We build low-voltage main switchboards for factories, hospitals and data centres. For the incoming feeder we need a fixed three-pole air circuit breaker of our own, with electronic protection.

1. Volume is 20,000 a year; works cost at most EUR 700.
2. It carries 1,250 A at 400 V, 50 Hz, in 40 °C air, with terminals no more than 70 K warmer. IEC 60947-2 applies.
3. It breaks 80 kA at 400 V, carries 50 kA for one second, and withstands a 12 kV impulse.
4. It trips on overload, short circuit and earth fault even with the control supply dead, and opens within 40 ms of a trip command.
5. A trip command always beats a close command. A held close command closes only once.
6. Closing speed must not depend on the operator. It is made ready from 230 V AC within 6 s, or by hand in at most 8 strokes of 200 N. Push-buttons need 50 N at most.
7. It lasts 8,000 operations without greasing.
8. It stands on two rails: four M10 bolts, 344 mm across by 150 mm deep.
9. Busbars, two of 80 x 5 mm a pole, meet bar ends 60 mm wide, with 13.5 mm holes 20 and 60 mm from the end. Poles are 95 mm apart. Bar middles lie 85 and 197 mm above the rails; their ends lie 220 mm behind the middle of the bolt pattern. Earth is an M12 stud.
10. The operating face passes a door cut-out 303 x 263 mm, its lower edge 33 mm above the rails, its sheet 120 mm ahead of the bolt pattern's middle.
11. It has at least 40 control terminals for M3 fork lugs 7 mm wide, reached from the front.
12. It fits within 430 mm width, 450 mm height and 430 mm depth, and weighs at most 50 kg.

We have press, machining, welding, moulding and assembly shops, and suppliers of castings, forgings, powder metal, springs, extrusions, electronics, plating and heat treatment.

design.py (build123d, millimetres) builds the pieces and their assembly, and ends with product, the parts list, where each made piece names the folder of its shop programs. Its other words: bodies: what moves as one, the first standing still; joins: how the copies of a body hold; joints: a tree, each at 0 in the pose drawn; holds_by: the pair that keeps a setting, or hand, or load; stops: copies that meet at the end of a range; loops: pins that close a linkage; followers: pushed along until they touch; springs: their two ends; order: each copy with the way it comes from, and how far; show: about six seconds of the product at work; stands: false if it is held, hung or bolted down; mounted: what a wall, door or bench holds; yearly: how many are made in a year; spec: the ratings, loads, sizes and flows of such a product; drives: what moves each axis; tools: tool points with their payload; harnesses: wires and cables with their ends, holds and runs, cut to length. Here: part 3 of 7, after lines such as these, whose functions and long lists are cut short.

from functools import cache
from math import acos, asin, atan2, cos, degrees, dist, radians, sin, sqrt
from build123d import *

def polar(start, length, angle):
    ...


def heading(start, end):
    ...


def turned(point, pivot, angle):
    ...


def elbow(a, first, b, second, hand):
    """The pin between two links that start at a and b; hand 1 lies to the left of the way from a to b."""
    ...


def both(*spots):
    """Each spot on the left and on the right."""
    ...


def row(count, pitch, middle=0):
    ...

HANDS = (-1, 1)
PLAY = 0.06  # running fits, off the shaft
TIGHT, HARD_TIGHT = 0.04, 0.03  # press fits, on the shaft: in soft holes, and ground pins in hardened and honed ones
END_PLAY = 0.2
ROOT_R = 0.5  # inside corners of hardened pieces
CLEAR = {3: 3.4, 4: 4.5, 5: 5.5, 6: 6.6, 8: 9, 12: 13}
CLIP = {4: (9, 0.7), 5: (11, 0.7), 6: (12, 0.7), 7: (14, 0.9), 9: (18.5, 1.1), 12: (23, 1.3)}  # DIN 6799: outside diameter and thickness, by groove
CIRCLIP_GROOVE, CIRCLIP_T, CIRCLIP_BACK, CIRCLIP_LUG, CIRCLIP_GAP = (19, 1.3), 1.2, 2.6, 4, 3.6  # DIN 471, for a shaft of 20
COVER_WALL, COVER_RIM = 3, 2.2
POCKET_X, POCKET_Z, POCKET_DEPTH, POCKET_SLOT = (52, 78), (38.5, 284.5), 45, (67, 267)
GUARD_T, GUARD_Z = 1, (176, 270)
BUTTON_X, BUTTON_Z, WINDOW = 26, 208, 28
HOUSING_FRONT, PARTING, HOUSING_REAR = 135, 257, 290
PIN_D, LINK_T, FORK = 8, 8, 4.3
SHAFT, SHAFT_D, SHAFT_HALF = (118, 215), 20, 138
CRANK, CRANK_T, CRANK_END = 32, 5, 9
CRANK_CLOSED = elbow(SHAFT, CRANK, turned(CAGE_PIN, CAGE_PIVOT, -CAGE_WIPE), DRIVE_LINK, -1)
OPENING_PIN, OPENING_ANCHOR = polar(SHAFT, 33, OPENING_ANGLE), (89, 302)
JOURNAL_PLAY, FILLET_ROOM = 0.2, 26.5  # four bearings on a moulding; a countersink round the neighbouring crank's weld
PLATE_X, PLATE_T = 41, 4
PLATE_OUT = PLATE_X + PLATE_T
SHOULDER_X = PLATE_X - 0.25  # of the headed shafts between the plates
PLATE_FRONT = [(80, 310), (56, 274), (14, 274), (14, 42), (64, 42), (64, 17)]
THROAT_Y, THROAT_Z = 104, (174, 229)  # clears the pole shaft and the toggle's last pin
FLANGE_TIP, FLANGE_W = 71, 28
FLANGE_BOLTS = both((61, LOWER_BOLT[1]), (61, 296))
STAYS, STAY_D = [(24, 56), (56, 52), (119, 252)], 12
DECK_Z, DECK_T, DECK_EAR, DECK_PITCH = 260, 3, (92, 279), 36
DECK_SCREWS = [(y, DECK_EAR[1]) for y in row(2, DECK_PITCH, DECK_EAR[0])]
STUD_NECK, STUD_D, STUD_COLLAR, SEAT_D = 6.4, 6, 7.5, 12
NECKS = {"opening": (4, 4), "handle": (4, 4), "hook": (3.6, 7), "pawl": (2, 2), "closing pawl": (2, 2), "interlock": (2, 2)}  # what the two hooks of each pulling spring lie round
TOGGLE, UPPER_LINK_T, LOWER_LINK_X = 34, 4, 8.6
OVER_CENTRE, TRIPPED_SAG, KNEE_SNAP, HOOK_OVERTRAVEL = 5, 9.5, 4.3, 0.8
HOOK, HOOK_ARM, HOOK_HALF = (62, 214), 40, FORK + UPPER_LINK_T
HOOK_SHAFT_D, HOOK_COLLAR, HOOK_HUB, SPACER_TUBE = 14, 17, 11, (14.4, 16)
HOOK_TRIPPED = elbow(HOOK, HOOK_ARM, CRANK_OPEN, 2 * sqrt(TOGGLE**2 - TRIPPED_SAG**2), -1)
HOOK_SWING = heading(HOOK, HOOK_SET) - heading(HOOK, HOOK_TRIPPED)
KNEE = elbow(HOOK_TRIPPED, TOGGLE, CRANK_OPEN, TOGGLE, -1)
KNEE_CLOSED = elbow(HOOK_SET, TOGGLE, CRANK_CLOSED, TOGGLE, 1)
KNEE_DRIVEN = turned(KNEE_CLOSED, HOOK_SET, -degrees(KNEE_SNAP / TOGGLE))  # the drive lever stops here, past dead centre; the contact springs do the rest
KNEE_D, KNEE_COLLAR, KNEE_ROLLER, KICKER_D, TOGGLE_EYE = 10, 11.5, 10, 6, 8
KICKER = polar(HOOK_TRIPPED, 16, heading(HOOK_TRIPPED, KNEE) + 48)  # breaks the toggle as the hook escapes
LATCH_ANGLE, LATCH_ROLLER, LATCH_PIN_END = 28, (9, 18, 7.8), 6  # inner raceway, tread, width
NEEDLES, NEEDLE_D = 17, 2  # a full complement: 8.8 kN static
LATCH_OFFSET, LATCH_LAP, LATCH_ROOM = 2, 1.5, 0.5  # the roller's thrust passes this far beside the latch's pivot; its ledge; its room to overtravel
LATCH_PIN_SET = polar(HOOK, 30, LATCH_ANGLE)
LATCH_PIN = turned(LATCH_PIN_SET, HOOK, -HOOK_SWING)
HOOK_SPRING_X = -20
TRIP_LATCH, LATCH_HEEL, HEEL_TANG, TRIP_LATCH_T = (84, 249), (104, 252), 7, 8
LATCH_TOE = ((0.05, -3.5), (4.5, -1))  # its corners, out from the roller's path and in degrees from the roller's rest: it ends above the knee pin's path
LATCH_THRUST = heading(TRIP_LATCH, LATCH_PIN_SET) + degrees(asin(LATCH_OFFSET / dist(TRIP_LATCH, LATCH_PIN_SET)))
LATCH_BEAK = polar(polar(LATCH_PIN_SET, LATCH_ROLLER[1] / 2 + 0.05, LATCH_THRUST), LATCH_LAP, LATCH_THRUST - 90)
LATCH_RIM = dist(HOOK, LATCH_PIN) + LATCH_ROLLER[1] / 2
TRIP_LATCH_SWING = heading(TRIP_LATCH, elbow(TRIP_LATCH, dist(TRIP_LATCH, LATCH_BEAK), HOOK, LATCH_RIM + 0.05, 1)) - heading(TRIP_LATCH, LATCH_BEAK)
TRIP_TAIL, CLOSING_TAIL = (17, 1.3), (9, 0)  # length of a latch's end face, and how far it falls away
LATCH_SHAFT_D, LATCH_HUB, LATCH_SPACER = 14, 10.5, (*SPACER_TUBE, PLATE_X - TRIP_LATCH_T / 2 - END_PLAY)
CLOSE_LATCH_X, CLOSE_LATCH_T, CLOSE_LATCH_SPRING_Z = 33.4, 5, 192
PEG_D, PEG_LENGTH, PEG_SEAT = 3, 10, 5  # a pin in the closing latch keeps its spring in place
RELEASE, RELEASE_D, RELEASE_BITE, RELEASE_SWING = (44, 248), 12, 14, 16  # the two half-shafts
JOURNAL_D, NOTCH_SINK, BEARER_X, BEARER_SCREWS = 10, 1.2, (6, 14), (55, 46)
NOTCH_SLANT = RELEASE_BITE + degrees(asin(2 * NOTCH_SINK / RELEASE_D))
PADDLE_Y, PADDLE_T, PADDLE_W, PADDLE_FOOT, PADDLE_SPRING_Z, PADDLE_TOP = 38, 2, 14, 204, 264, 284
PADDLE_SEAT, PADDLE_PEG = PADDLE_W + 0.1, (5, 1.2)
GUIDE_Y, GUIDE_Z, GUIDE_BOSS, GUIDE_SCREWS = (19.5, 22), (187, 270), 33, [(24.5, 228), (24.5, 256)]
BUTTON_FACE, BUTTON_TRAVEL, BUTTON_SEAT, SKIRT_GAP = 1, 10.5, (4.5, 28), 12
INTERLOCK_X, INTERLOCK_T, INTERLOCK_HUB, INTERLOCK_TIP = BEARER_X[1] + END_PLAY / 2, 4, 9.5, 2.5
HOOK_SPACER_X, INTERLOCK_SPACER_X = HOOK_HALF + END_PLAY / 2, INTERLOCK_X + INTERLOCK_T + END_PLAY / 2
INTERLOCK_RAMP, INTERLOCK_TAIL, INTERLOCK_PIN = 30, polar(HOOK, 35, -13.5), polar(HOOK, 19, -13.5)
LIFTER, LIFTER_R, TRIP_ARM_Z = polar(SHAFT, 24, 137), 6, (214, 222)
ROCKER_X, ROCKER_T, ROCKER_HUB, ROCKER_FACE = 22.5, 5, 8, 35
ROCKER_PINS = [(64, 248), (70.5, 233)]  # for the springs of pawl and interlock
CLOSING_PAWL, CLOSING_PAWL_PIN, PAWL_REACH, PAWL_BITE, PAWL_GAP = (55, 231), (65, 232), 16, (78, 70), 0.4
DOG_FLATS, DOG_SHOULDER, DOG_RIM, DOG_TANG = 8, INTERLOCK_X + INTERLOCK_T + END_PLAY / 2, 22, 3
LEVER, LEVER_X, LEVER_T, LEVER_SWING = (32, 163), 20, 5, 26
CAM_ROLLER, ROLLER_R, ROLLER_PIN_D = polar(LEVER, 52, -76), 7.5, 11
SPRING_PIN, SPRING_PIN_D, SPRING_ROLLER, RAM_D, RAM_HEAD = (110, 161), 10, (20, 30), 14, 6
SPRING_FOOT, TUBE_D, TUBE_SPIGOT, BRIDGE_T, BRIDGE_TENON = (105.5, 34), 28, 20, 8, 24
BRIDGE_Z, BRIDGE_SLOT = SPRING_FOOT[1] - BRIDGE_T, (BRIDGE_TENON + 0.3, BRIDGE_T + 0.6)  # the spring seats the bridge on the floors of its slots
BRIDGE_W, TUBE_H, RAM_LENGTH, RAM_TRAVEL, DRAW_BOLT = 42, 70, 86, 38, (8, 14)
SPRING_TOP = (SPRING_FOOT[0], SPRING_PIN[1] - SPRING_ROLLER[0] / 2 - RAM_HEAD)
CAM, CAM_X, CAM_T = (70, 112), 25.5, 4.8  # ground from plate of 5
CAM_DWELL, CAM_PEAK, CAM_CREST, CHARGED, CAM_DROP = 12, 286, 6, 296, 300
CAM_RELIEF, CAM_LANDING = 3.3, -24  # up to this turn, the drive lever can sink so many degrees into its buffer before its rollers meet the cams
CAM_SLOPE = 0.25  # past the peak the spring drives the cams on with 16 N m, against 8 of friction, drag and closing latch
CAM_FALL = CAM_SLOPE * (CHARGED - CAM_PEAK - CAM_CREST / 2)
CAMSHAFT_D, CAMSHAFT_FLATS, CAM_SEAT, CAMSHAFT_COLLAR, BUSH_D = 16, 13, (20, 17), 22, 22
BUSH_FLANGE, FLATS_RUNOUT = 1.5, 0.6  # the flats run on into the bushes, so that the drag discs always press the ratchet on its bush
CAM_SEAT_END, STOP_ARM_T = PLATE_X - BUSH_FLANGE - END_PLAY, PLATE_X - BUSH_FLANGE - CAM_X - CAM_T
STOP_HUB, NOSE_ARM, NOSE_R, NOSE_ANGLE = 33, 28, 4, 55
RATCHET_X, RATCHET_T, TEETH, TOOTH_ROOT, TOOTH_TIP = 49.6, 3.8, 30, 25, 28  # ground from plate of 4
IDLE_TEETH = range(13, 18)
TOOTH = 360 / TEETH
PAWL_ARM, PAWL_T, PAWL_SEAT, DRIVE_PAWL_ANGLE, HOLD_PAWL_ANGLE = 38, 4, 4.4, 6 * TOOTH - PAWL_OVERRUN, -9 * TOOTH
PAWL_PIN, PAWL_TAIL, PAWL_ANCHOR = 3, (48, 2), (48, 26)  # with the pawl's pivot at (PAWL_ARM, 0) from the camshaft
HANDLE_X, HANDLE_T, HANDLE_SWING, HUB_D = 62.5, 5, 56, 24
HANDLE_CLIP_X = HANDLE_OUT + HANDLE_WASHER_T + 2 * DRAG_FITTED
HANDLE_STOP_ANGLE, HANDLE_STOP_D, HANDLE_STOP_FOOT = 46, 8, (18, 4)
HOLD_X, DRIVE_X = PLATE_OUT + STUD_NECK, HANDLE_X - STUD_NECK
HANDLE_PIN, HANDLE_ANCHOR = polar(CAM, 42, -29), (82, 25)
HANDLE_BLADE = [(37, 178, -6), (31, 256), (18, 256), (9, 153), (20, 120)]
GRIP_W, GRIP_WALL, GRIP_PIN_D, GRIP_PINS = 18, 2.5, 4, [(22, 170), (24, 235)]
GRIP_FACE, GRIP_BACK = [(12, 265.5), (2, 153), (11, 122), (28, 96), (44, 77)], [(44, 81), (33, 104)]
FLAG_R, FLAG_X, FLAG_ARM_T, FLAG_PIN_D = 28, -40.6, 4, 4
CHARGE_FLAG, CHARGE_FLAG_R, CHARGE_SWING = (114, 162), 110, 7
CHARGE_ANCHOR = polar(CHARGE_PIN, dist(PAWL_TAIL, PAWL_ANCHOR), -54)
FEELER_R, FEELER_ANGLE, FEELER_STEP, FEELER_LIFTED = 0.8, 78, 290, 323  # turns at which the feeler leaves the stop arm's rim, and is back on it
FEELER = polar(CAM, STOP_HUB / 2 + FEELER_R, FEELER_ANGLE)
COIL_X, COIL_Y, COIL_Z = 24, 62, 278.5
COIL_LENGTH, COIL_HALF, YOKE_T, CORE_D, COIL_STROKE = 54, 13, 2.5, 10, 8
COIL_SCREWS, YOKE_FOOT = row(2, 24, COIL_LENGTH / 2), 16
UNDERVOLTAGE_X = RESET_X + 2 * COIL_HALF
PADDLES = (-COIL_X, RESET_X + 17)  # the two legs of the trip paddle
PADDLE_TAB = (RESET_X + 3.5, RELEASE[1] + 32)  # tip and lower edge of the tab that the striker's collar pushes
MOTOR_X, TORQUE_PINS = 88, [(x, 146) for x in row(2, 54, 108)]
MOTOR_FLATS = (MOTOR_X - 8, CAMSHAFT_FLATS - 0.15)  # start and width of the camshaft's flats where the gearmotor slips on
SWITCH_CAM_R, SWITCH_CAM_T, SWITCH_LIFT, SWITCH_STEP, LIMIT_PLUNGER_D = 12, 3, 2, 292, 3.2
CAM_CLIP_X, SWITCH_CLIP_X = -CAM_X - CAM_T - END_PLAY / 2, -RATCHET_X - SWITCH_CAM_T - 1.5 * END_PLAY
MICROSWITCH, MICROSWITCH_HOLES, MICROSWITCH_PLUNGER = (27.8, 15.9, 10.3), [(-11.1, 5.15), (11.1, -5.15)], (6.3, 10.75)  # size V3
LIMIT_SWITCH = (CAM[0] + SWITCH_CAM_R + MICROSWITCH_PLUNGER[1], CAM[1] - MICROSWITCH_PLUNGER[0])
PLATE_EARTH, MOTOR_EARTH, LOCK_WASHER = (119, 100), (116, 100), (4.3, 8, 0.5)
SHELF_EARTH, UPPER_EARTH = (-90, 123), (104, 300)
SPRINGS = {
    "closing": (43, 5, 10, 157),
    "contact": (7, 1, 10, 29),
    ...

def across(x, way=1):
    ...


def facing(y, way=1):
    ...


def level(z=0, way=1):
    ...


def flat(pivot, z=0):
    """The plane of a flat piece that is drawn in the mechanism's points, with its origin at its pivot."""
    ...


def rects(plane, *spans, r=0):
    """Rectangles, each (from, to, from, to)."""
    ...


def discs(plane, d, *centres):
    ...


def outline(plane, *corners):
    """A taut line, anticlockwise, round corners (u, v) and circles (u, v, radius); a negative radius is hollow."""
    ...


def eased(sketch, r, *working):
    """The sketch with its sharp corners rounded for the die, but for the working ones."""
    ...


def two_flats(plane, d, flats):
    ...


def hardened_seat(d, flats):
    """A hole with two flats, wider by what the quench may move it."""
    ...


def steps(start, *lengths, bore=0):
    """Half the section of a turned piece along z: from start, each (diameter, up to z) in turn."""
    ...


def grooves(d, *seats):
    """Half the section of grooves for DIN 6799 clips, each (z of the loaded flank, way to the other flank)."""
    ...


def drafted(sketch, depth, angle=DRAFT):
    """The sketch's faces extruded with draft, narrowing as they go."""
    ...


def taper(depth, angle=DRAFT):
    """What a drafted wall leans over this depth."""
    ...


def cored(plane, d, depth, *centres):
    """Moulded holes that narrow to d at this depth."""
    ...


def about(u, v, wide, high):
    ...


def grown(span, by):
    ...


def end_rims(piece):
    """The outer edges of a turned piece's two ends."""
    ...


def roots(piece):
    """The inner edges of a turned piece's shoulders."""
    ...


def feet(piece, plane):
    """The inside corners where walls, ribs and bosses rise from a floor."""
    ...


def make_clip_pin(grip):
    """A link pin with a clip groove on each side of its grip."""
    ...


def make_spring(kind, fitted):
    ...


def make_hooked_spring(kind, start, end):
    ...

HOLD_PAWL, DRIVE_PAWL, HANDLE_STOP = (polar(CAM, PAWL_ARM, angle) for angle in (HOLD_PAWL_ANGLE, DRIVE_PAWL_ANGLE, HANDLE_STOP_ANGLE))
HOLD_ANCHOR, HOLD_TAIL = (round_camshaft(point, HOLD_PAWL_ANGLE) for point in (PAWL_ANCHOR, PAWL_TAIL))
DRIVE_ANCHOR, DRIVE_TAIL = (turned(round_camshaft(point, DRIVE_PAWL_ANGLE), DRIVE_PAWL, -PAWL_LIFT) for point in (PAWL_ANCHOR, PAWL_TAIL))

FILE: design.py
LIMIT_SCREWS = [(LIMIT_SWITCH[0] - v, LIMIT_SWITCH[1] + u) for u, v in MICROSWITCH_HOLES]


@cache
def make_right_plate():
    t, rear, web = PLATE_T, HOUSING_FRONT - 2 * PLATE_T, across(PLATE_X)
    bend = (PLATE_OUT + t, rear)
    back = [(rear, PLATE_FRONT[-1][1]), (rear, THROAT_Z[0]), *[(THROAT_Y, z) for z in THROAT_Z], (rear, THROAT_Z[1]), (rear, PLATE_FRONT[0][1])]
    holes = {
        BUSH_D: [CAM],
        JOURNAL_D: [LEVER, HOOK, RELEASE],
        PIN_D: [TRIP_LATCH, HANDLE_STOP],
        STUD_D: [OPENING_ANCHOR, HANDLE_ANCHOR, HOLD_PAWL, CHARGE_FLAG],
        CLEAR[6]: STAYS,
        CLEAR[4]: DECK_SCREWS,
        4: [PLATE_EARTH, UPPER_EARTH],
        CLEAR[3]: GUIDE_SCREWS,
        PAWL_PIN: [HOLD_ANCHOR, CHARGE_ANCHOR, *LIMIT_SCREWS],
    }
    with BuildPart() as plate:
        extrude(outline(web, *PLATE_FRONT, *back), t)
        fillet(plate.edges().filter_by(Axis.X).filter_by_position(Axis.Y, 0, rear - 1), 5)
        for _, z in FLANGE_BOLTS[::2]:
            extrude(outline(level(z), (PLATE_X, rear - 1), (PLATE_OUT, rear - 1), (*bend, -t), (FLANGE_TIP, rear + t), (FLANGE_TIP, HOUSING_FRONT), (*bend, 2 * t)), FLANGE_W / 2, both=True)
        extrude(discs(facing(rear), CLEAR[8], *FLANGE_BOLTS), 2 * t, mode=Mode.SUBTRACT)
        extrude(rects(web, about(SPRING_FOOT[0], BRIDGE_Z + BRIDGE_SLOT[1] / 2, *BRIDGE_SLOT)), t, mode=Mode.SUBTRACT)
        for d, spots in holes.items():
            extrude(discs(web, d, *spots), t, mode=Mode.SUBTRACT)
    return plate.part


def make_left_plate():
    with BuildPart() as plate:
        mirror(make_right_plate(), about=Plane.YZ)
    return plate.part


def make_stay():
    neck = row(2, SPRINGS["hook"][0] + 1, HOOK_SPRING_X)
    with BuildPart() as stay:
        revolve(steps(-PLATE_X, (STAY_D, neck[0]), (NECKS["hook"][1], neck[1]), (STAY_D, PLATE_X)))
        chamfer(end_rims(stay), 0.4)
        for hand in HANDS:
            extrude(discs(level(hand * PLATE_X, -hand), 6), 14, mode=Mode.SUBTRACT)
    return stay.part


def make_deck():
    t, top, front = DECK_T, DECK_EAR[1] + 8.5, PADDLE_Y + PADDLE_T
    bend, bearer = (PLATE_X - 2 * t, DECK_Z + 2 * t), sum(BEARER_X) / 2
    with BuildPart() as deck:
        extrude(outline(facing(COIL_Y), (0, DECK_Z), (*bend, 2 * t), (PLATE_X, top), (PLATE_X - t, top), (*bend, -t), (0, DECK_Z + t)), COIL_LENGTH + 4)
        extrude(rects(level(DECK_Z), (TRIP_LATCH_T / 2 + 1, 31, front, COIL_Y)), t)  # paddle, dog and rocker rest on its edge; the latch's tail rises between
        extrude(discs(across(PLATE_X, -1), 4, *DECK_SCREWS), t, mode=Mode.SUBTRACT)
        extrude(discs(level(DECK_Z), 3, *[(COIL_X - YOKE_FOOT, COIL_Y + y) for y in COIL_SCREWS]), t, mode=Mode.SUBTRACT)
        mirror(about=Plane.YZ)
        extrude(discs(level(DECK_Z), CLEAR[3], *[(bearer, y) for y in BEARER_SCREWS]), t, mode=Mode.SUBTRACT)
    return deck.part


def make_shaft_bearer():
    plane, wide = flat(RELEASE), BEARER_X[1] - BEARER_X[0]
    with BuildPart() as bearer:
        extrude(outline(plane, (*RELEASE, 8), (60, 248), (60, DECK_Z), (RELEASE[0] - 8, DECK_Z)), wide)
        extrude(discs(plane, JOURNAL_D, RELEASE), wide, mode=Mode.SUBTRACT)
        extrude(discs(facing(DECK_Z - RELEASE[1], -1), 3, *[(y - RELEASE[0], wide / 2) for y in BEARER_SCREWS]), 9, mode=Mode.SUBTRACT)
    return bearer.part


def make_cross_shaft(journal, seat, collar, collar_half):
    """A shaft between the plates: a journal in each, a seat on each side of a collar."""
    with BuildPart() as shaft:
        revolve(steps(-PLATE_OUT - END_PLAY, (journal - PLAY, -SHOULDER_X), (seat, -collar_half), (collar, collar_half), (seat, SHOULDER_X), (journal - PLAY, PLATE_OUT + END_PLAY)))
        chamfer(end_rims(shaft), 0.5)
    return shaft.part


# Camshaft, ratchets and charging lever
def lever_swing(turn):
    """How far the cams have swung the drive lever after this turn of the camshaft."""
    if turn > CAM_PEAK + CAM_CREST:
        return LEVER_SWING + CAM_SLOPE * (CHARGED - turn)
    if turn > CAM_PEAK:
        return LEVER_SWING + CAM_FALL - CAM_SLOPE * (turn - CAM_PEAK) ** 2 / (2 * CAM_CREST)
    if turn < CAM_DWELL:
        return CAM_RELIEF * (sin(radians(90 * (turn - CAM_LANDING) / (CAM_DWELL - CAM_LANDING))) ** 2 - 1)
    part = (turn - CAM_DWELL) / (CAM_PEAK - CAM_DWELL)
    return (LEVER_SWING + CAM_FALL) * sin(radians(90 * part**1.2))


def cam_point(turn):
    before, centre, after = (turned(turned(CAM_ROLLER, LEVER, -lever_swing(t)), CAM, -t) for t in (turn - 0.5, turn, turn + 0.5))
    return polar(centre, ROLLER_R, heading(before, after) - 90)


def make_camshaft(milled=True):
    """Two flats drive the cams and the stop arm; two more take the ratchets, the motor and the switch cam."""
    journal, (seat, flats), end = CAMSHAFT_D - PLAY, CAM_SEAT, MOTOR_X + 22
    with BuildPart() as shaft:
        revolve(steps(SWITCH_CLIP_X - 2.9, (journal, -CAM_SEAT_END), (seat - PLAY, -CAM_X), (CAMSHAFT_COLLAR, CAM_X), (seat - PLAY, CAM_SEAT_END), (journal, end)))
        chamfer(end_rims(shaft), 0.5)
        revolve(grooves(12, (SWITCH_CLIP_X, -1), (HANDLE_CLIP_X, 1)), mode=Mode.SUBTRACT)
        revolve(steps(CAM_CLIP_X - CIRCLIP_GROOVE[1], (CAMSHAFT_COLLAR, CAM_CLIP_X), bore=CIRCLIP_GROOVE[0]), mode=Mode.SUBTRACT)
        for start, wide in [*both((CAM_X, flats - PLAY), (RATCHET_X - FLATS_RUNOUT, CAMSHAFT_FLATS - PLAY)), MOTOR_FLATS] if milled else ():
            extrude(rects(level(start, start / abs(start)), *[about(u, 0, 6, seat) for u in row(2, wide + 6)]), end, mode=Mode.SUBTRACT)
    return shaft.part


def make_cam_bush():
    with BuildPart() as bush:
        revolve(steps(-BUSH_FLANGE, (26, 0), (BUSH_D + TIGHT, RATCHET_X - PLATE_X), bore=CAMSHAFT_D))
        chamfer(end_rims(bush)[-1], 0.4)
    return bush.part


def make_charging_cam():
    track = [cam_point(turn) for turn in (*range(CAM_LANDING, CAM_PEAK, 6), *range(CAM_PEAK, CAM_DROP + 1, 2))]
    base, tip = dist(CAM, track[0]), heading(CAM, track[-1])
    with BuildPart() as cam:
        with BuildSketch(flat(CAM)):
            with BuildLine():
                Spline(*track)
                Line(track[-1], polar(CAM, base, tip))
                RadiusArc(polar(CAM, base, tip), track[0], base)
            make_face()
        extrude(amount=CAM_T, dir=(0, 0, 1))
        extrude(hardened_seat(*CAM_SEAT), CAM_T, mode=Mode.SUBTRACT)
    return cam.part


def stop_hub():
    """The charge flag's feeler rides on its rim, and drops into the notch only once the cams are past their peak."""
    rim, dropped = STOP_HUB / 2, turned(turned(FEELER, CHARGE_FLAG, CHARGE_SWING), CAM, -CHARGED)
    floor, deepest = dist(CAM, dropped) - FEELER_R, heading(CAM, dropped)
    step, lifted = FEELER_ANGLE - FEELER_STEP, FEELER_ANGLE - FEELER_LIFTED
    notch = [(rim + 4, step), (floor, step), (floor, deepest - 4), (rim, lifted), (rim + 4, lifted), (rim + 4, deepest)]
    return eased(discs(level(), STOP_HUB) - outline(level(), *[polar((0, 0), *corner) for corner in notch]), ROOT_R + 0.2)


def make_stop_arm(stock=0):
    """Its outer face is ground to length."""
    hub, length = CLOSE_LATCH_X - CAM_X - CAM_T, STOP_ARM_T + stock
    with BuildPart() as arm:
        extrude(stop_hub(), hub, dir=(0, 0, 1))
        extrude(outline(level(hub), (0, 0, STOP_HUB / 2 + 1), (*polar((0, 0), NOSE_ARM, NOSE_ANGLE - CHARGED), NOSE_R), (*polar((0, 0), 22, NOSE_ANGLE - CHARGED + 23), -4)), length - hub)
        fillet(feet(arm, level(hub, -1)), ROOT_R)
        extrude(hardened_seat(*CAM_SEAT), length, mode=Mode.SUBTRACT)
    return arm.part


def make_ratchet(missing):
    corners = []
    for k in range(TEETH):
        corners += [polar((0, 0), r, k * TOOTH) for r in (TOOTH_ROOT, TOOTH_TIP)[: 1 if k in missing else 2]]
    with BuildPart() as ratchet:
        extrude(eased(outline(level(), *corners), 0.5, *[polar((0, 0), TOOTH_TIP, k * TOOTH) for k in range(TEETH)]), RATCHET_T)
        extrude(hardened_seat(CAMSHAFT_D, CAMSHAFT_FLATS), RATCHET_T, mode=Mode.SUBTRACT)
    return ratchet.part


def make_holding_ratchet():
    return make_ratchet(())


def make_drive_ratchet():
    """Five teeth are missing where the drive pawl idles once the spring is charged."""
    return make_ratchet(IDLE_TEETH)


def make_pawl():
    pivot = (PAWL_ARM, 0)
    plane, root, behind = flat(pivot), polar((0, 0), TOOTH_ROOT, 2 * TOOTH), polar((0, 0), TOOTH_TIP, TOOTH)
    with BuildPart() as pawl:
        extrude(eased(outline(plane, (*pivot, 6), (*PAWL_TAIL, 4), polar((0, 0), TOOTH_TIP + 4, 2 * TOOTH - 0.2), root, polar(behind, 0.3, TOOTH)), 0.5), PAWL_T)
        extrude(discs(plane, STUD_D, pivot) + discs(plane, PAWL_PIN, PAWL_TAIL), PAWL_T, mode=Mode.SUBTRACT)
    return pawl.part


def make_pawl_stud():
    seat = PAWL_SEAT + PAWL_T + END_PLAY / 2
    with BuildPart() as stud:
        revolve(steps(-PLATE_T, (STUD_D + TIGHT, 0), (10, PAWL_SEAT - END_PLAY / 2), (STUD_D - PLAY, seat + 2)))
        chamfer(end_rims(stud), 0.4)
        revolve(grooves(5, (seat, 1)), mode=Mode.SUBTRACT)
    return stud.part


def make_pawl_pin():
    neck, collar = row(2, 1.4, PAWL_SEAT / 2), 4.4
    with BuildPart() as pin:
        revolve(steps(-PAWL_T, (PAWL_PIN + TIGHT / 2, 0), (collar, neck[0]), (NECKS["pawl"][0], neck[1]), (collar, PAWL_SEAT - END_PLAY)))
        chamfer(end_rims(pin)[0], 0.3)
    return pin.part


def make_pawl_spring():
    return make_hooked_spring("pawl", PAWL_TAIL, PAWL_ANCHOR)


def make_handle_hub():
    shoulder = HANDLE_X - END_PLAY / 2 - RATCHET_X - 2 * RATCHET_T
    with BuildPart() as hub:
        revolve(steps(0, (32, shoulder), (HUB_D - PLAY, shoulder + HANDLE_T + 1.5 * END_PLAY)))
        extrude(two_flats(level(), CAMSHAFT_D, CAMSHAFT_FLATS), 12, mode=Mode.SUBTRACT)
    return hub.part


def make_handle_arm():
    plane = flat(CAM)
    with BuildPart() as arm:
        extrude(eased(outline(plane, (*CAM, 21), (*HANDLE_PIN, 8), (*polar(CAM, 10, 26), 40), (*DRIVE_ANCHOR, 7), *HANDLE_BLADE), 4), HANDLE_T)
        extrude(discs(plane, HUB_D, CAM) + discs(plane, STUD_D, HANDLE_PIN, DRIVE_PAWL) + discs(plane, PAWL_PIN, DRIVE_ANCHOR) + discs(plane, GRIP_PIN_D, *GRIP_PINS), HANDLE_T, mode=Mode.SUBTRACT)
        with BuildSketch():
            with BuildLine(mode=Mode.PRIVATE):
                stroke = CenterArc((0, 0), PAWL_ARM, HANDLE_STOP_ANGLE - HANDLE_SWING, HANDLE_SWING)
            SlotArc(stroke, HANDLE_STOP_D + END_PLAY)
        extrude(amount=HANDLE_T, mode=Mode.SUBTRACT)
    return arm.part


def make_handle_stop():
    """Screwed to the plate on a wide foot: a hand's 250 N puts 1 kN on its nose."""
    reach = HANDLE_X - PLATE_OUT
    with BuildPart() as post:
        revolve(steps(END_PLAY - PLATE_T, (PIN_D - PLAY, 0), HANDLE_STOP_FOOT, (STAY_D, reach - 1), (HANDLE_STOP_D, reach + HANDLE_T + 1)))
        chamfer(end_rims(post), 0.3)
        extrude(discs(level(-PLATE_T), 6), 18, mode=Mode.SUBTRACT)
    return post.part

def make_handle_grip():
    """A channel that opens rearward; ribs above and below each pin grip the arm."""
    wall, back, top, mouth = GRIP_WALL, GRIP_BACK[1][0], GRIP_FACE[0][1], facing(GRIP_FACE[-1][0], -1)
    hollow = [(y + wall, z + rise) for (y, z), rise in zip(GRIP_FACE[:4], (0, 0.3, 1, 1.5))]
    width = grown((-GRIP_W / 2, GRIP_W / 2, 0, top), taper(GRIP_FACE[-1][0] - GRIP_PINS[0][0]))
    with BuildPart() as channel:
        extrude(outline(across(0), *hollow, GRIP_BACK[0], (50, GRIP_BACK[0][1]), (50, top)), GRIP_W, both=True)
        add(drafted(rects(mouth, grown(width, -wall)), 44), mode=Mode.INTERSECT)
        fillet([edge for edge in channel.edges() if abs(edge.center().X) > 1 and edge.center().Y < GRIP_BACK[0][0] - 1], 0.8)
        for y, z in GRIP_PINS:
            ribs = [(hand * (HANDLE_T / 2 - taper(6)), hand * GRIP_W, *row(2, 1.7, v)) for hand in HANDS for v in row(2, 10, z)]
            add(drafted(rects(facing(y - 20), *ribs), 24), mode=Mode.SUBTRACT)
    with BuildPart() as grip:
        extrude(outline(across(0), (GRIP_FACE[0][0], top + 1), *GRIP_FACE[1:], *GRIP_BACK, (back, top + 1)), GRIP_W, both=True)
        add(drafted(rects(mouth, width), 44), mode=Mode.INTERSECT)
        add(channel.part, mode=Mode.SUBTRACT)
        extrude(discs(across(0), GRIP_PIN_D, *GRIP_PINS), GRIP_W, both=True, mode=Mode.SUBTRACT)
    return grip.part


def make_handle_guard():
    """Closes the cover's pocket behind the charging lever."""
    t, back, front = GUARD_T, POCKET_DEPTH + COVER_WALL, GUIDE_Y[0]
    bend, edge = (PLATE_OUT + 2 * t, back - t), POCKET_X[1] + COVER_WALL
    with BuildPart() as guard:
        extrude(outline(level(GUARD_Z[0]), (PLATE_OUT, front), (PLATE_OUT + t, front), (*bend, -t), (edge, back), (edge, back + t), (*bend, 2 * t)), GUARD_Z[1] - GUARD_Z[0])
        extrude(discs(across(PLATE_OUT), CLEAR[3], *GUIDE_SCREWS), t, mode=Mode.SUBTRACT)
    return guard.part


def make_handle_spring():
    return make_hooked_spring("handle", (DRIVE_X, *HANDLE_PIN), (HOLD_X, *HANDLE_ANCHOR))


def make_switch_cam():
    """It holds the motor's switch pressed. Its step has passed the plunger's whole width once the spring has taken the cams over, 4 degrees before they latch."""
    rim = SWITCH_CAM_R + SWITCH_LIFT
    step = LIMIT_PLUNGER_D / 2 + rim * sin(radians(CHARGED - SWITCH_STEP))
    with BuildPart() as cam:
        with BuildSketch():
            Circle(rim)
            add(Rot(Z=-CHARGED) * rects(level(), (SWITCH_CAM_R, 2 * rim, -rim, step), r=0.5), mode=Mode.SUBTRACT)
        extrude(amount=SWITCH_CAM_T)
        extrude(two_flats(level(), CAMSHAFT_D + 0.1, CAMSHAFT_FLATS + 0.1), SWITCH_CAM_T, mode=Mode.SUBTRACT)
    return cam.part


# Drive lever and closing spring
def make_drive_lever():
    plane, slope = flat(LEVER), heading(KNEE, KNEE_DRIVEN)
    ramp = [polar(polar(knee, KNEE_ROLLER, slope - 90), past, slope) for knee, past in ((KNEE_DRIVEN, 3), (KNEE, -1))]  # pushes the knee roller
    neck = (*polar(ramp[1], KNEE_ROLLER + 2, slope + 90), -KNEE_ROLLER - 2)
    throat = [(66, 130, -10), (*turned(CAM, LEVER, LEVER_SWING + CAM_FALL), -CAMSHAFT_COLLAR / 2 - 0.8)]  # clears the camshaft
    with BuildPart() as lever:
        extrude(eased(outline(plane, (*LEVER, 11), (*CAM_ROLLER, 8), *throat, (*SPRING_PIN, 10), ramp[0], neck), 2.5), LEVER_T)
        extrude(discs(plane, SEAT_D, LEVER) + discs(plane, PIN_D, CAM_ROLLER, SPRING_PIN), LEVER_T, mode=Mode.SUBTRACT)
    return lever.part


def make_lever_shaft():
    with BuildPart() as shaft:
        add(make_cross_shaft(JOURNAL_D, SEAT_D - PLAY, 14, LEVER_X))
        Cylinder((SEAT_D + HARD_TIGHT) / 2, 2 * (LEVER_X + LEVER_T))
    return shaft.part


def make_roller_pin():
    seat, out = CAM_X + CAM_T + END_PLAY / 2, LEVER_X + LEVER_T
    with BuildPart() as pin:
        revolve(steps(-seat - 2.2, (PIN_D - PLAY, -out), (PIN_D + HARD_TIGHT, -LEVER_X), (ROLLER_PIN_D, LEVER_X), (PIN_D + HARD_TIGHT, out), (PIN_D - PLAY, seat + 2.2)))
        chamfer(end_rims(pin), 0.4)
        revolve(grooves(7, (seat, 1), (-seat, -1)), mode=Mode.SUBTRACT)
    return pin.part


def make_lever_buffer():
    """A sleeve on the roller pin. It lands on the camshaft and takes the 5.5 to 8 J left after closing in a squeeze of 2.2 at most; steel would meet steel at 2.6."""
    half = LEVER_X - 0.5
    with BuildPart() as buffer:
        revolve(steps(-half, (2 * dist(CAM, CAM_ROLLER) - CAMSHAFT_COLLAR, half), bore=ROLLER_PIN_D))
        chamfer(end_rims(buffer), 3)
    return buffer.part


def make_cam_roller():
    with BuildPart() as roller:
        revolve(steps(-0.4, (12, 0), (2 * ROLLER_R, CAM_T), bore=PIN_D))
    return roller.part


def make_spring_pin():
    end, seat = LEVER_X + LEVER_T, SPRING_ROLLER[1] / 2 + END_PLAY
    with BuildPart() as pin:
        revolve(steps(-end, (PIN_D + HARD_TIGHT, -LEVER_X), (SPRING_PIN_D - PLAY, LEVER_X), (PIN_D + HARD_TIGHT, end)))
        chamfer(end_rims(pin), 0.5)
        revolve(grooves(9, (seat, 1), (-seat, -1)), mode=Mode.SUBTRACT)
    return pin.part


def make_spring_roller():
    d, wide = SPRING_ROLLER
    with BuildPart() as roller:
        revolve(steps(-wide / 2, (d, wide / 2), bore=SPRING_PIN_D))
        chamfer(end_rims(roller), 0.5)
    return roller.part


def make_spring_bridge():
    with BuildPart() as bridge:
        extrude(rects(level(), about(0, 0, 2 * PLATE_X, BRIDGE_W), about(0, 0, 2 * PLATE_OUT + 2, BRIDGE_TENON), r=2), BRIDGE_T)
        extrude(discs(level(), TUBE_SPIGOT), BRIDGE_T, mode=Mode.SUBTRACT)
    return bridge.part


def make_spring_tube():
    with BuildPart() as tube:
        revolve(steps(-BRIDGE_T, (TUBE_SPIGOT + TIGHT, 0), (TUBE_D, TUBE_H), bore=RAM_D))
        chamfer(end_rims(tube), 0.8)
    return tube.part


def make_spring_ram(tapped=True):
    """A draw bolt in its thread holds the spring short until the plates are on."""
    with BuildPart() as ram:
        revolve(steps(-RAM_LENGTH, (RAM_D - PLAY, -3), (TUBE_D, 0), (2 * LEVER_X - 1, RAM_HEAD)))
        chamfer(end_rims(ram), 0.8)
        fillet(roots(ram), 0.8)
        if tapped:
            extrude(discs(level(-RAM_LENGTH), DRAW_BOLT[0]), DRAW_BOLT[1], mode=Mode.SUBTRACT)
    return ram.part


def make_closing_spring():
    return make_spring("closing", SPRING_TOP[1] - SPRING_FOOT[1])


# Toggle, hook and latches
def make_trip_hook():
    plane, toe = flat(HOOK), polar(LEVER, 15, 25)  # the toe lands on the lever shaft's collar
    horn = turned(elbow(HOOK, 39, TRIP_LATCH, LATCH_SPACER[1] / 2 + 4, -1), HOOK, -HOOK_SWING - HOOK_OVERTRAVEL)  # and the horn, as the hook resets, on the latch's spacer
    with BuildPart() as hook:
        extrude(outline(plane, (*HOOK, HOOK_HUB), (*toe, 8), (*LATCH_PIN, 8), (*horn, 4)), UPPER_LINK_T)
        extrude(discs(plane, HOOK_SHAFT_D, HOOK) + discs(plane, PIN_D, HOOK_TRIPPED) + discs(plane, LATCH_PIN_END, LATCH_PIN) + discs(plane, KICKER_D, KICKER), UPPER_LINK_T, mode=Mode.SUBTRACT)
    return hook.part


def make_hook_shaft():
    """It anchors the toggle with 1.6 kN, and 6.3 kN (430 MPa) at 80 kA, so it has no grooves: two tubes keep the interlock lever in place."""
    with BuildPart() as shaft:
        add(make_cross_shaft(JOURNAL_D, HOOK_SHAFT_D - PLAY, HOOK_COLLAR, FORK))
        Cylinder((HOOK_SHAFT_D + HARD_TIGHT) / 2, 2 * HOOK_HALF)
    return shaft.part


def make_hook_spacer():
    return make_ring(*SPACER_TUBE, INTERLOCK_X - END_PLAY / 2 - HOOK_SPACER_X)


def make_interlock_spacer():
    return make_ring(*SPACER_TUBE, SHOULDER_X - INTERLOCK_SPACER_X)


def make_latch_pin():
    """Its middle is the raceway of the latch roller."""
    end = LATCH_PIN_END + HARD_TIGHT
    with BuildPart() as pin:
        revolve(steps(-HOOK_HALF, (end, -FORK), (LATCH_ROLLER[0], FORK), (end, HOOK_HALF)))
        chamfer(end_rims(pin), 0.4)
    return pin.part


def make_latch_roller():
    raceway, d, wide = LATCH_ROLLER
    with BuildPart() as roller:
        revolve(steps(-wide / 2, (d, wide / 2), bore=raceway + 2 * NEEDLE_D + 0.02))
        chamfer(end_rims(roller), 0.3)
    return roller.part


def make_needle():
    with BuildPart() as needle:
        Cylinder(NEEDLE_D / 2, LATCH_ROLLER[2])
    return needle.part


def make_kicker_pin():
    """Its ends reach over the lower links; the hook spring pulls on the longer one."""
    loose, neck = KICKER_D - PLAY, row(2, 2, HOOK_SPRING_X)
    with BuildPart() as pin:
        revolve(steps(neck[0] - 2, (loose, neck[0]), (NECKS["hook"][0], neck[1]), (loose, -HOOK_HALF), (KICKER_D + HARD_TIGHT, HOOK_HALF), (loose, LOWER_LINK_X + CRANK_T)))
        chamfer(end_rims(pin), 0.4)
    return pin.part


def make_hook_spring():
    return make_hooked_spring("hook", KICKER, STAYS[2])


def make_lower_link():
    with BuildPart() as link:
        extrude(outline(level(), (0, 0, TOGGLE_EYE), (TOGGLE, 0, TOGGLE_EYE)), CRANK_T)
        extrude(discs(level(), PIN_D, (0, 0), (TOGGLE, 0)), CRANK_T, mode=Mode.SUBTRACT)
    return link.part


def make_upper_link():
    """Past dead centre its horn rests on the pole shaft. Its hollow underside clears the spring roller."""
    shaft = polar((0, 0), dist(KNEE_CLOSED, SHAFT), heading(KNEE_CLOSED, SHAFT) - heading(KNEE_CLOSED, CRANK_CLOSED))
    with BuildPart() as link:
        extrude(outline(level(), (0, 0, TOGGLE_EYE), (20, -17.5, -12), (TOGGLE, 0, TOGGLE_EYE), (shaft[0], shaft[1] - SHAFT_D / 2 - 5, 5)), UPPER_LINK_T)
        extrude(discs(level(), KNEE_D) + discs(level(), PIN_D, (TOGGLE, 0)), UPPER_LINK_T, mode=Mode.SUBTRACT)
    return link.part


def make_toggle_pin():
    return make_clip_pin(2 * (LOWER_LINK_X + CRANK_T))


def make_knee_pin():
    seat, out = LEVER_X + LEVER_T + END_PLAY, LOWER_LINK_X + CRANK_T
    with BuildPart() as pin:
        revolve(steps(0, (KNEE_COLLAR, FORK - END_PLAY / 2), (KNEE_D - PLAY, LOWER_LINK_X), (PIN_D + HARD_TIGHT, out), (PIN_D - PLAY, seat + 2.5)))
        revolve(grooves(7, (seat, 1)), mode=Mode.SUBTRACT)
        mirror(about=Plane.XY)
        chamfer(end_rims(pin), 0.5)
    return pin.part


def make_knee_roller():
    with BuildPart() as roller:
        revolve(steps(LOWER_LINK_X + CRANK_T + END_PLAY - LEVER_X, (KNEE_COLLAR, 0), (2 * KNEE_ROLLER, LEVER_T), bore=PIN_D))
        chamfer(end_rims(roller), 0.3)
        fillet(roots(roller), 0.8)
    return roller.part


def latch_tail(pivot, length, fall):
    """The corners of a latch's tail as it rests on its half-shaft, from the free one to the loaded one. The shaft's lip rides along them as the latch resets."""
    reach, angle = dist(pivot, RELEASE) - 0.1, heading(pivot, RELEASE)
    return [polar(pivot, reach - fall * part, angle - degrees((RELEASE_D / 2 + 0.1 + length * part) / reach)) for part in (1, 0.5, 0)]


def crown(plane, corners):
    """The sliver between an arc through three corners and its chord."""
    with BuildSketch(plane) as sliver:
        with BuildLine():
            ThreePointArc(*corners)
            Line(corners[-1], corners[0])
        make_face()
    return sliver.sketch


def make_trip_latch():
    """Set, it takes 1.4 kN from the roller and passes 70 N to the half-shaft; at 80 kA, 5.4 kN and 270 N."""
    plane, (heel, top) = flat(TRIP_LATCH), LATCH_HEEL
    hollow = polar(polar(LATCH_PIN_SET, -LATCH_ROOM, LATCH_THRUST), 0.8, LATCH_THRUST + 90)  # leaves a flat ledge
    as_set = [*latch_tail(TRIP_LATCH, *TRIP_TAIL), (49, 254.4), hollow, LATCH_BEAK, (62, 258.5), (55, 269)]
    *tail, sole, pocket, beak, nape, peak = [turned(corner, TRIP_LATCH, TRIP_LATCH_SWING) for corner in as_set]
    toe = [polar(HOOK, LATCH_RIM + out, heading(HOOK, LATCH_PIN) + past) for out, past in LATCH_TOE]
    jaw = [(*TRIP_LATCH, LATCH_HUB), (*pocket, -LATCH_ROLLER[1] / 2 - LATCH_ROOM - 0.05), beak, (*HOOK, -LATCH_RIM), *toe]
    back = [(*SHAFT, -SHAFT_D / 2 - 1), (118, 235), (117, 241), (heel + 7, top - 4), (heel + 7, top), (heel - 7.5, top + 2, -2)]
    edge = outline(plane, *tail[::2], sole, *jaw, *back, (*TRIP_LATCH, LATCH_HUB), nape, peak) + rects(plane, about(heel, top, HEEL_TANG, 8))
    with BuildPart() as latch:
        extrude(eased(edge, 1.2, *[plane.from_local_coords(corner) for corner in (*tail, sole, beak)]), TRIP_LATCH_T / 2, both=True)
        extrude(crown(plane, tail), TRIP_LATCH_T / 2, both=True)
        extrude(discs(plane, LATCH_SHAFT_D, TRIP_LATCH), TRIP_LATCH_T, both=True, mode=Mode.SUBTRACT)
    return latch.part


def make_heel_spring():
    return make_spring("heel", DECK_Z - LATCH_HEEL[1])


def make_latch_shaft():
    """It carries the latch's whole load in its middle (435 MPa at 80 kA), so it has no grooves: two tubes keep the latch there."""
    return make_cross_shaft(PIN_D, LATCH_SHAFT_D - PLAY, LATCH_SHAFT_D - PLAY, TRIP_LATCH_T / 2)


def make_latch_spacer():
    return make_ring(*LATCH_SPACER)


def make_closing_latch():
    plane, push = flat(LEVER), NOSE_ANGLE + 80
    face = polar(polar(CAM, NOSE_ARM, NOSE_ANGLE), NOSE_R, push)
    beak = [polar(face, along, push - 90) for along in (-1.5, 6)]
    rest = [(HOOK[0] - SPACER_TUBE[1] / 2, HOOK[1] + rise) for rise in (-6, 6)]  # on the hook shaft's spacer
    gullet = (*polar(CAM, NOSE_ARM + 0.5, NOSE_ANGLE + 20.5), -NOSE_R - 0.6)  # lets the latch drop back as soon as the stop arm has passed
    tail = latch_tail(LEVER, *CLOSING_TAIL)
    edge = outline(plane, (*LEVER, 11), gullet, *beak, (79, 149, 6), (56, 172, -7), *rest, *tail[::2], (49, 240), (PADDLE_Y, 202), (PADDLE_Y, 184))
    with BuildPart() as latch:
        extrude(eased(edge, 2, *[plane.from_local_coords(corner) for corner in (*beak, *tail)]), CLOSE_LATCH_T)
        extrude(crown(plane, tail), CLOSE_LATCH_T, dir=(0, 0, 1))
        extrude(discs(across(PADDLE_Y - LEVER[0]), PEG_D, (CLOSE_LATCH_SPRING_Z - LEVER[1], CLOSE_LATCH_T / 2)), PEG_SEAT, mode=Mode.SUBTRACT)
        extrude(discs(plane, SEAT_D, LEVER), CLOSE_LATCH_T, mode=Mode.SUBTRACT)
    return latch.part


# each half-shaft's ends and shoulders, its latch's pivot, and the flanks of its notch
TRIP_HALF_SHAFT = ((PADDLES[1] - 10, -PLATE_X, BEARER_X[0], sum(BEARER_X) / 2 - END_PLAY), TRIP_LATCH, row(2, TRIP_LATCH_T + 1.5))
CLOSING_HALF_SHAFT = ((sum(BEARER_X) / 2 + END_PLAY, ROCKER_X + ROCKER_T, PLATE_X, PLATE_OUT - END_PLAY), LEVER, row(2, CLOSE_LATCH_T + 2, CLOSE_LATCH_X + CLOSE_LATCH_T / 2))


def make_half_shaft_blank(start, left, right, end):
    journal = JOURNAL_D - PLAY
    with BuildPart() as blank:
        revolve(steps(start, (journal, left + END_PLAY / 2), (RELEASE_D, right - END_PLAY / 2), (journal, end)))
        chamfer(end_rims(blank), 0.4)
    return blank.part


def make_half_shaft(lengths, latch, notch):
    """Cut away past its middle where the latch's tail passes."""
    with BuildPart() as shaft:
        add(make_half_shaft_blank(*lengths))
        gap = Rot(Z=heading(RELEASE, latch) - NOTCH_SLANT) * rects(facing(0), (-NOTCH_SINK, RELEASE_D, *notch), r=ROOT_R)
        extrude(gap, RELEASE_D, both=True, mode=Mode.SUBTRACT)
    return shaft.part


def make_trip_half_shaft():
    seat = across(PADDLE_Y + PADDLE_T - RELEASE[0], -1)
    with BuildPart() as shaft:
        add(make_half_shaft(*TRIP_HALF_SHAFT))
        extrude(rects(seat, *[about(0, x, RELEASE_D, PADDLE_SEAT) for x in PADDLES]), 3, mode=Mode.SUBTRACT)
        extrude(discs(seat, 3, *[(0, x) for x in PADDLES]), -RELEASE_D, mode=Mode.SUBTRACT)
    return shaft.part


def make_closing_half_shaft():
    """Two flats take the dog."""
    with BuildPart() as shaft:
        add(make_half_shaft(*CLOSING_HALF_SHAFT))
        extrude(rects(level(DOG_SHOULDER, -1), *[about(0, v, JOURNAL_D, 2) for v in row(2, DOG_FLATS - PLAY + 2)]), DOG_SHOULDER, mode=Mode.SUBTRACT)
    return shaft.part


def make_trip_paddle():
    """A second leg beyond the left plate takes the undervoltage release and, on a tab at its top, the trip actuator; an arm reaches the interlock."""
    origin, spring_seat = (PADDLES[0], RELEASE[1]), (PADDLES[0], PADDLE_SPRING_Z)
    plane, (inner, outer) = flat(origin), (row(2, PADDLE_W, x) for x in PADDLES)
    legs = [(*inner, PADDLE_FOOT, PADDLE_TOP), (*outer, RELEASE[1] - PADDLE_W / 2, PADDLE_TOP)]
    bridge, pad = (outer[0], inner[1], PADDLE_TOP - 6, PADDLE_TOP), (outer[0], UNDERVOLTAGE_X + PADDLE_W / 2, COIL_Z - PADDLE_W / 2, PADDLE_TOP)
    with BuildPart() as paddle:
        extrude(eased(rects(plane, *legs, bridge, pad, (PADDLE_TAB[0], outer[1], PADDLE_TAB[1], PADDLE_TOP), (inner[0], INTERLOCK_X + INTERLOCK_T, *TRIP_ARM_Z)), 1), PADDLE_T)
        extrude(discs(plane, CLEAR[3], *[(x, RELEASE[1]) for x in PADDLES]), PADDLE_T, mode=Mode.SUBTRACT)
        # a half-sheared peg centres the spring
        extrude(discs(flat(origin, PADDLE_T), PADDLE_PEG[0], spring_seat), PADDLE_PEG[1])
        extrude(discs(plane, PADDLE_PEG[0], spring_seat), PADDLE_PEG[1], mode=Mode.SUBTRACT)
    return paddle.part


def make_return_spring():
    return make_spring("return", PADDLE_Y - GUIDE_Y[1])


def make_latch_spring():
    return make_spring("latch", PADDLE_Y - GUIDE_Y[1])


# Closing command. Button and coil swing the rocker, whose pawl turns the dog on the closing half-shaft.
# Closed contacts or a held trip swing the interlock, which lifts the pawl out. The pawl then rides on the dog's rim
# until the command is taken off, so tripping overrides closing and a held command closes only once.
LIFTING_NOSE = polar((PADDLE_Y + PADDLE_T, TRIP_ARM_Z[1]), INTERLOCK_TIP, 90 - INTERLOCK_RAMP)


def make_closing_rocker():
    """It turns freely on the half-shaft, and rests on the deck's edge."""
    plane, back = flat(RELEASE), PADDLE_Y + PADDLE_T
    foot = [(PADDLE_Y, TRIP_ARM_Z[0]), (PADDLE_Y, PADDLE_FOOT - 1), (PADDLE_Y + 4, PADDLE_FOOT - 1), (50, 218, -6)]
    lobe = [(*CLOSING_PAWL, 6.5), *[(*pin, 4) for pin in ROCKER_PINS[::-1]], (*RELEASE, ROCKER_HUB + 1)]
    head = [(back, DECK_Z - 2.5), (back, PADDLE_TOP), (ROCKER_FACE, PADDLE_TOP), (*RELEASE, ROCKER_HUB + 1)]
    with BuildPart() as rocker:
        extrude(eased(outline(plane, *foot, *lobe, *head), 1.5), ROCKER_T)
        extrude(discs(plane, 2 * ROCKER_HUB, RELEASE), END_PLAY - PAWL_SEAT)
        fillet(feet(rocker, level(0, -1)), ROOT_R)
        extrude(discs(plane, JOURNAL_D, RELEASE) + discs(plane, STUD_D, CLOSING_PAWL) + discs(plane, PAWL_PIN, *ROCKER_PINS), ROCKER_T, both=True, mode=Mode.SUBTRACT)
    return rocker.part


def make_closing_pawl():
    """Its tail curves round the half-shaft, so the interlock lifts it anywhere in the rocker's stroke."""
    plane, sole, hub = flat(CLOSING_PAWL), dist(RELEASE, LIFTING_NOSE) - INTERLOCK_TIP - PAWL_GAP, 6
    tail = polar(RELEASE, sole - 1.95, heading(RELEASE, LIFTING_NOSE) - RELEASE_SWING - 1)
    nose = [polar(CLOSING_PAWL, PAWL_REACH, angle) for angle in (PAWL_BITE[1] - 6, PAWL_BITE[0])]
    heel, throat = elbow(RELEASE, sole + 3.1, CLOSING_PAWL, hub + 3.1, -1), polar(polar(CLOSING_PAWL, 10, PAWL_BITE[0]), 4, PAWL_BITE[0] + 90)
    edge = outline(plane, (*tail, 2), (*RELEASE, sole), (*heel, -3), (*CLOSING_PAWL, hub), (*CLOSING_PAWL_PIN, 4), *nose, (*throat, -4))
    with BuildPart() as pawl:
        extrude(eased(edge, 1, plane.from_local_coords(nose[1])), INTERLOCK_T)
        extrude(discs(plane, STUD_D, CLOSING_PAWL) + discs(plane, PAWL_PIN, CLOSING_PAWL_PIN), INTERLOCK_T, mode=Mode.SUBTRACT)
    return pawl.part


def make_closing_dog(stock=0):
    """Its tooth stands square to the pawl's thrust; its finger rests on the deck's edge, with a tang for the spring. It is ground to thickness."""
    plane, back, hub = flat(RELEASE), PADDLE_Y + PADDLE_T, (*RELEASE, ROCKER_HUB)
    root, tip = (polar(CLOSING_PAWL, PAWL_REACH + PAWL_GAP, angle) for angle in PAWL_BITE)
    rim = [turned(tip, RELEASE, angle) for angle in (0, DOG_RIM / 2, DOG_RIM)]
    tooth = [polar(CLOSING_PAWL, PAWL_REACH - 1.5, PAWL_BITE[0]), root, tip, rim[-1]]
    finger = [(back, DECK_Z - 3), (back, PADDLE_SPRING_Z + 5), (ROCKER_FACE, PADDLE_SPRING_Z + 5), (ROCKER_FACE, RELEASE[1] + 3)]
    with BuildPart() as dog:
        with BuildSketch(plane):
            add(eased(outline(level(), hub, *tooth, hub, *finger) + rects(level(), about(ROCKER_FACE, PADDLE_SPRING_Z, 4, DOG_TANG)), 0.8, root, *rim))
            with BuildLine():
                ThreePointArc(*rim)
                Line(rim[-1], tip)
            make_face()
        extrude(amount=INTERLOCK_T + stock, dir=(0, 0, 1))
        extrude(Rot(Z=90) * hardened_seat(JOURNAL_D, DOG_FLATS), INTERLOCK_T + stock, mode=Mode.SUBTRACT)
    return dog.part


def make_interlock_lever():
    """The flank under its nose rests on the trip paddle's arm; the crank presses its tail down as the contacts close."""
    plane, tip = flat(HOOK), INTERLOCK_TIP
    nose = outline(plane, (*LIFTING_NOSE, tip), (*polar(LIFTING_NOSE, 20, -INTERLOCK_RAMP), tip))
    with BuildPart() as lever:
        extrude(eased(nose + outline(plane, (*HOOK, INTERLOCK_HUB), (*INTERLOCK_TAIL, tip)), 2), INTERLOCK_T)
        extrude(discs(plane, HOOK_SHAFT_D, HOOK) + discs(plane, PAWL_PIN, INTERLOCK_PIN), INTERLOCK_T, mode=Mode.SUBTRACT)
    return lever.part


def make_interlock_crank(countersunk=True):
    plane = flat(SHAFT)
    with BuildPart() as crank:
        extrude(eased(discs(plane, 32, SHAFT) + outline(plane, (*SHAFT, LIFTER_R), (*LIFTER, LIFTER_R)), 2.5), INTERLOCK_T)
        extrude(discs(plane, SHAFT_D, SHAFT), INTERLOCK_T, mode=Mode.SUBTRACT)
        if countersunk:
            chamfer(crank.faces().sort_by(Axis.Z)[0].inner_wires()[0].edges(), (FILLET_ROOM - SHAFT_D) / 2)
    return crank.part


def make_interlock_spring():
    return make_hooked_spring("interlock", INTERLOCK_PIN, ROCKER_PINS[1])


def make_closing_pawl_spring():
    return make_hooked_spring("closing pawl", CLOSING_PAWL_PIN, ROCKER_PINS[0])


def make_dog_spring():
    return make_spring("dog", ROCKER_FACE - GUIDE_Y[1])


# Buttons and flags
PADDLE_SPRING, DOG_SPRING = (PADDLES[0], PADDLE_SPRING_Z), (INTERLOCK_X + INTERLOCK_T / 2, PADDLE_SPRING_Z)
LATCH_SPRING = (CLOSE_LATCH_X + CLOSE_LATCH_T / 2, CLOSE_LATCH_SPRING_Z)


def make_button_guide():
    (front, back), buttons = GUIDE_Y, both((BUTTON_X, BUTTON_Z))
    with BuildPart() as guide:
        add(drafted(rects(facing(front), (-PLATE_X, PLATE_X, *GUIDE_Z), r=2), back - front))
        add(drafted(discs(facing(back), 16, *buttons), GUIDE_BOSS - back))
        fillet(feet(guide, facing(back)), 0.8)
        add(drafted(discs(facing(back), 5, PADDLE_SPRING, DOG_SPRING, LATCH_SPRING), 5, 3))
        add(drafted(discs(facing(front), 12, *buttons), BUTTON_SEAT[1] - front), mode=Mode.SUBTRACT)
        add(cored(facing(front), 8.2, GUIDE_BOSS - front, *buttons), mode=Mode.SUBTRACT)
        for hand in HANDS:
            add(drafted(rects(facing(front), *[(hand * PLATE_X, hand * (PLATE_X - 10.8), z - 3.2, z + 3.2) for _, z in GUIDE_SCREWS]), GUIDE_SCREWS[0][0] + 3.2 - front))
            add(cored(across(hand * PLATE_X, -hand), 2.2, 9.6, *GUIDE_SCREWS), mode=Mode.SUBTRACT)
    return guide.part


def make_button():
    cap, skirt, floor = about(0, 0, WINDOW - 0.8, WINDOW - 0.8), GUIDE_Y[0] - BUTTON_TRAVEL, BUTTON_SEAT[0] - 0.2
    with BuildPart() as button:
        add(drafted(rects(facing(skirt, -1), cap, r=1), skirt - BUTTON_FACE))
        extrude(discs(across(0), 90, (BUTTON_FACE - 44, 0)), WINDOW, both=True, mode=Mode.SUBTRACT)  # finger hollow between two bevels
        with Locations(*[Location((0, BUTTON_FACE - 2, way * 12.5), (-way * 20, 0, 0)) for way in HANDS]):
            Box(WINDOW, 5.5, 12, mode=Mode.SUBTRACT)
        add(drafted(rects(facing(skirt, -1), grown(cap, -2), r=1), skirt - BUTTON_SEAT[0]), mode=Mode.SUBTRACT)
        fillet(feet(button, facing(BUTTON_SEAT[0])), 0.6)
        for hand in HANDS:  # the slides that form the stem pass through the skirt
            add(drafted(rects(across(hand * WINDOW / 2, -hand), (floor, skirt + 1, *row(2, SKIRT_GAP))), WINDOW / 2), mode=Mode.SUBTRACT)
        # the stem is a cross up to its groove
        extrude(discs(facing(floor), 8) - rects(facing(floor), *[about(u, v, 6, 6) for u in row(2, 8) for v in row(2, 8)], r=0.6), GUIDE_BOSS - floor)
        extrude(discs(facing(PADDLE_Y, -1), 8), PADDLE_Y - GUIDE_BOSS + 1.5)
        fillet(button.faces().sort_by(Axis.Y)[-1].edges(), 2)
        add(drafted(discs(facing(PADDLE_Y, -1), 2.5), 4.5), mode=Mode.SUBTRACT)
        extrude(discs(facing(GUIDE_BOSS), 9) - discs(facing(GUIDE_BOSS), 6), CLIP[6][1] + 0.05, mode=Mode.SUBTRACT)
    return button.part


def make_button_spring():
    return make_spring("button", BUTTON_SEAT[1] - BUTTON_SEAT[0])


def flag_drum(z, way=1):
    """The two fields of a flag, round the lever shaft."""
    ends = (165, 195 + LEVER_SWING)
    with BuildSketch(level(z, way)) as drum:
        Circle(FLAG_R)
        Circle(FLAG_R - 2.2, mode=Mode.SUBTRACT)
        Polygon((0, 0), *[polar((0, 0), 2 * FLAG_R, way * angle) for angle in ends][::way], align=None, mode=Mode.INTERSECT)
    return drum.sketch


def flag_web(z):
    return outline(level(z), (0, 0, 9), *[polar((0, 0), FLAG_R - 1, angle) for angle in (168, 180, 192, 204, 216)])
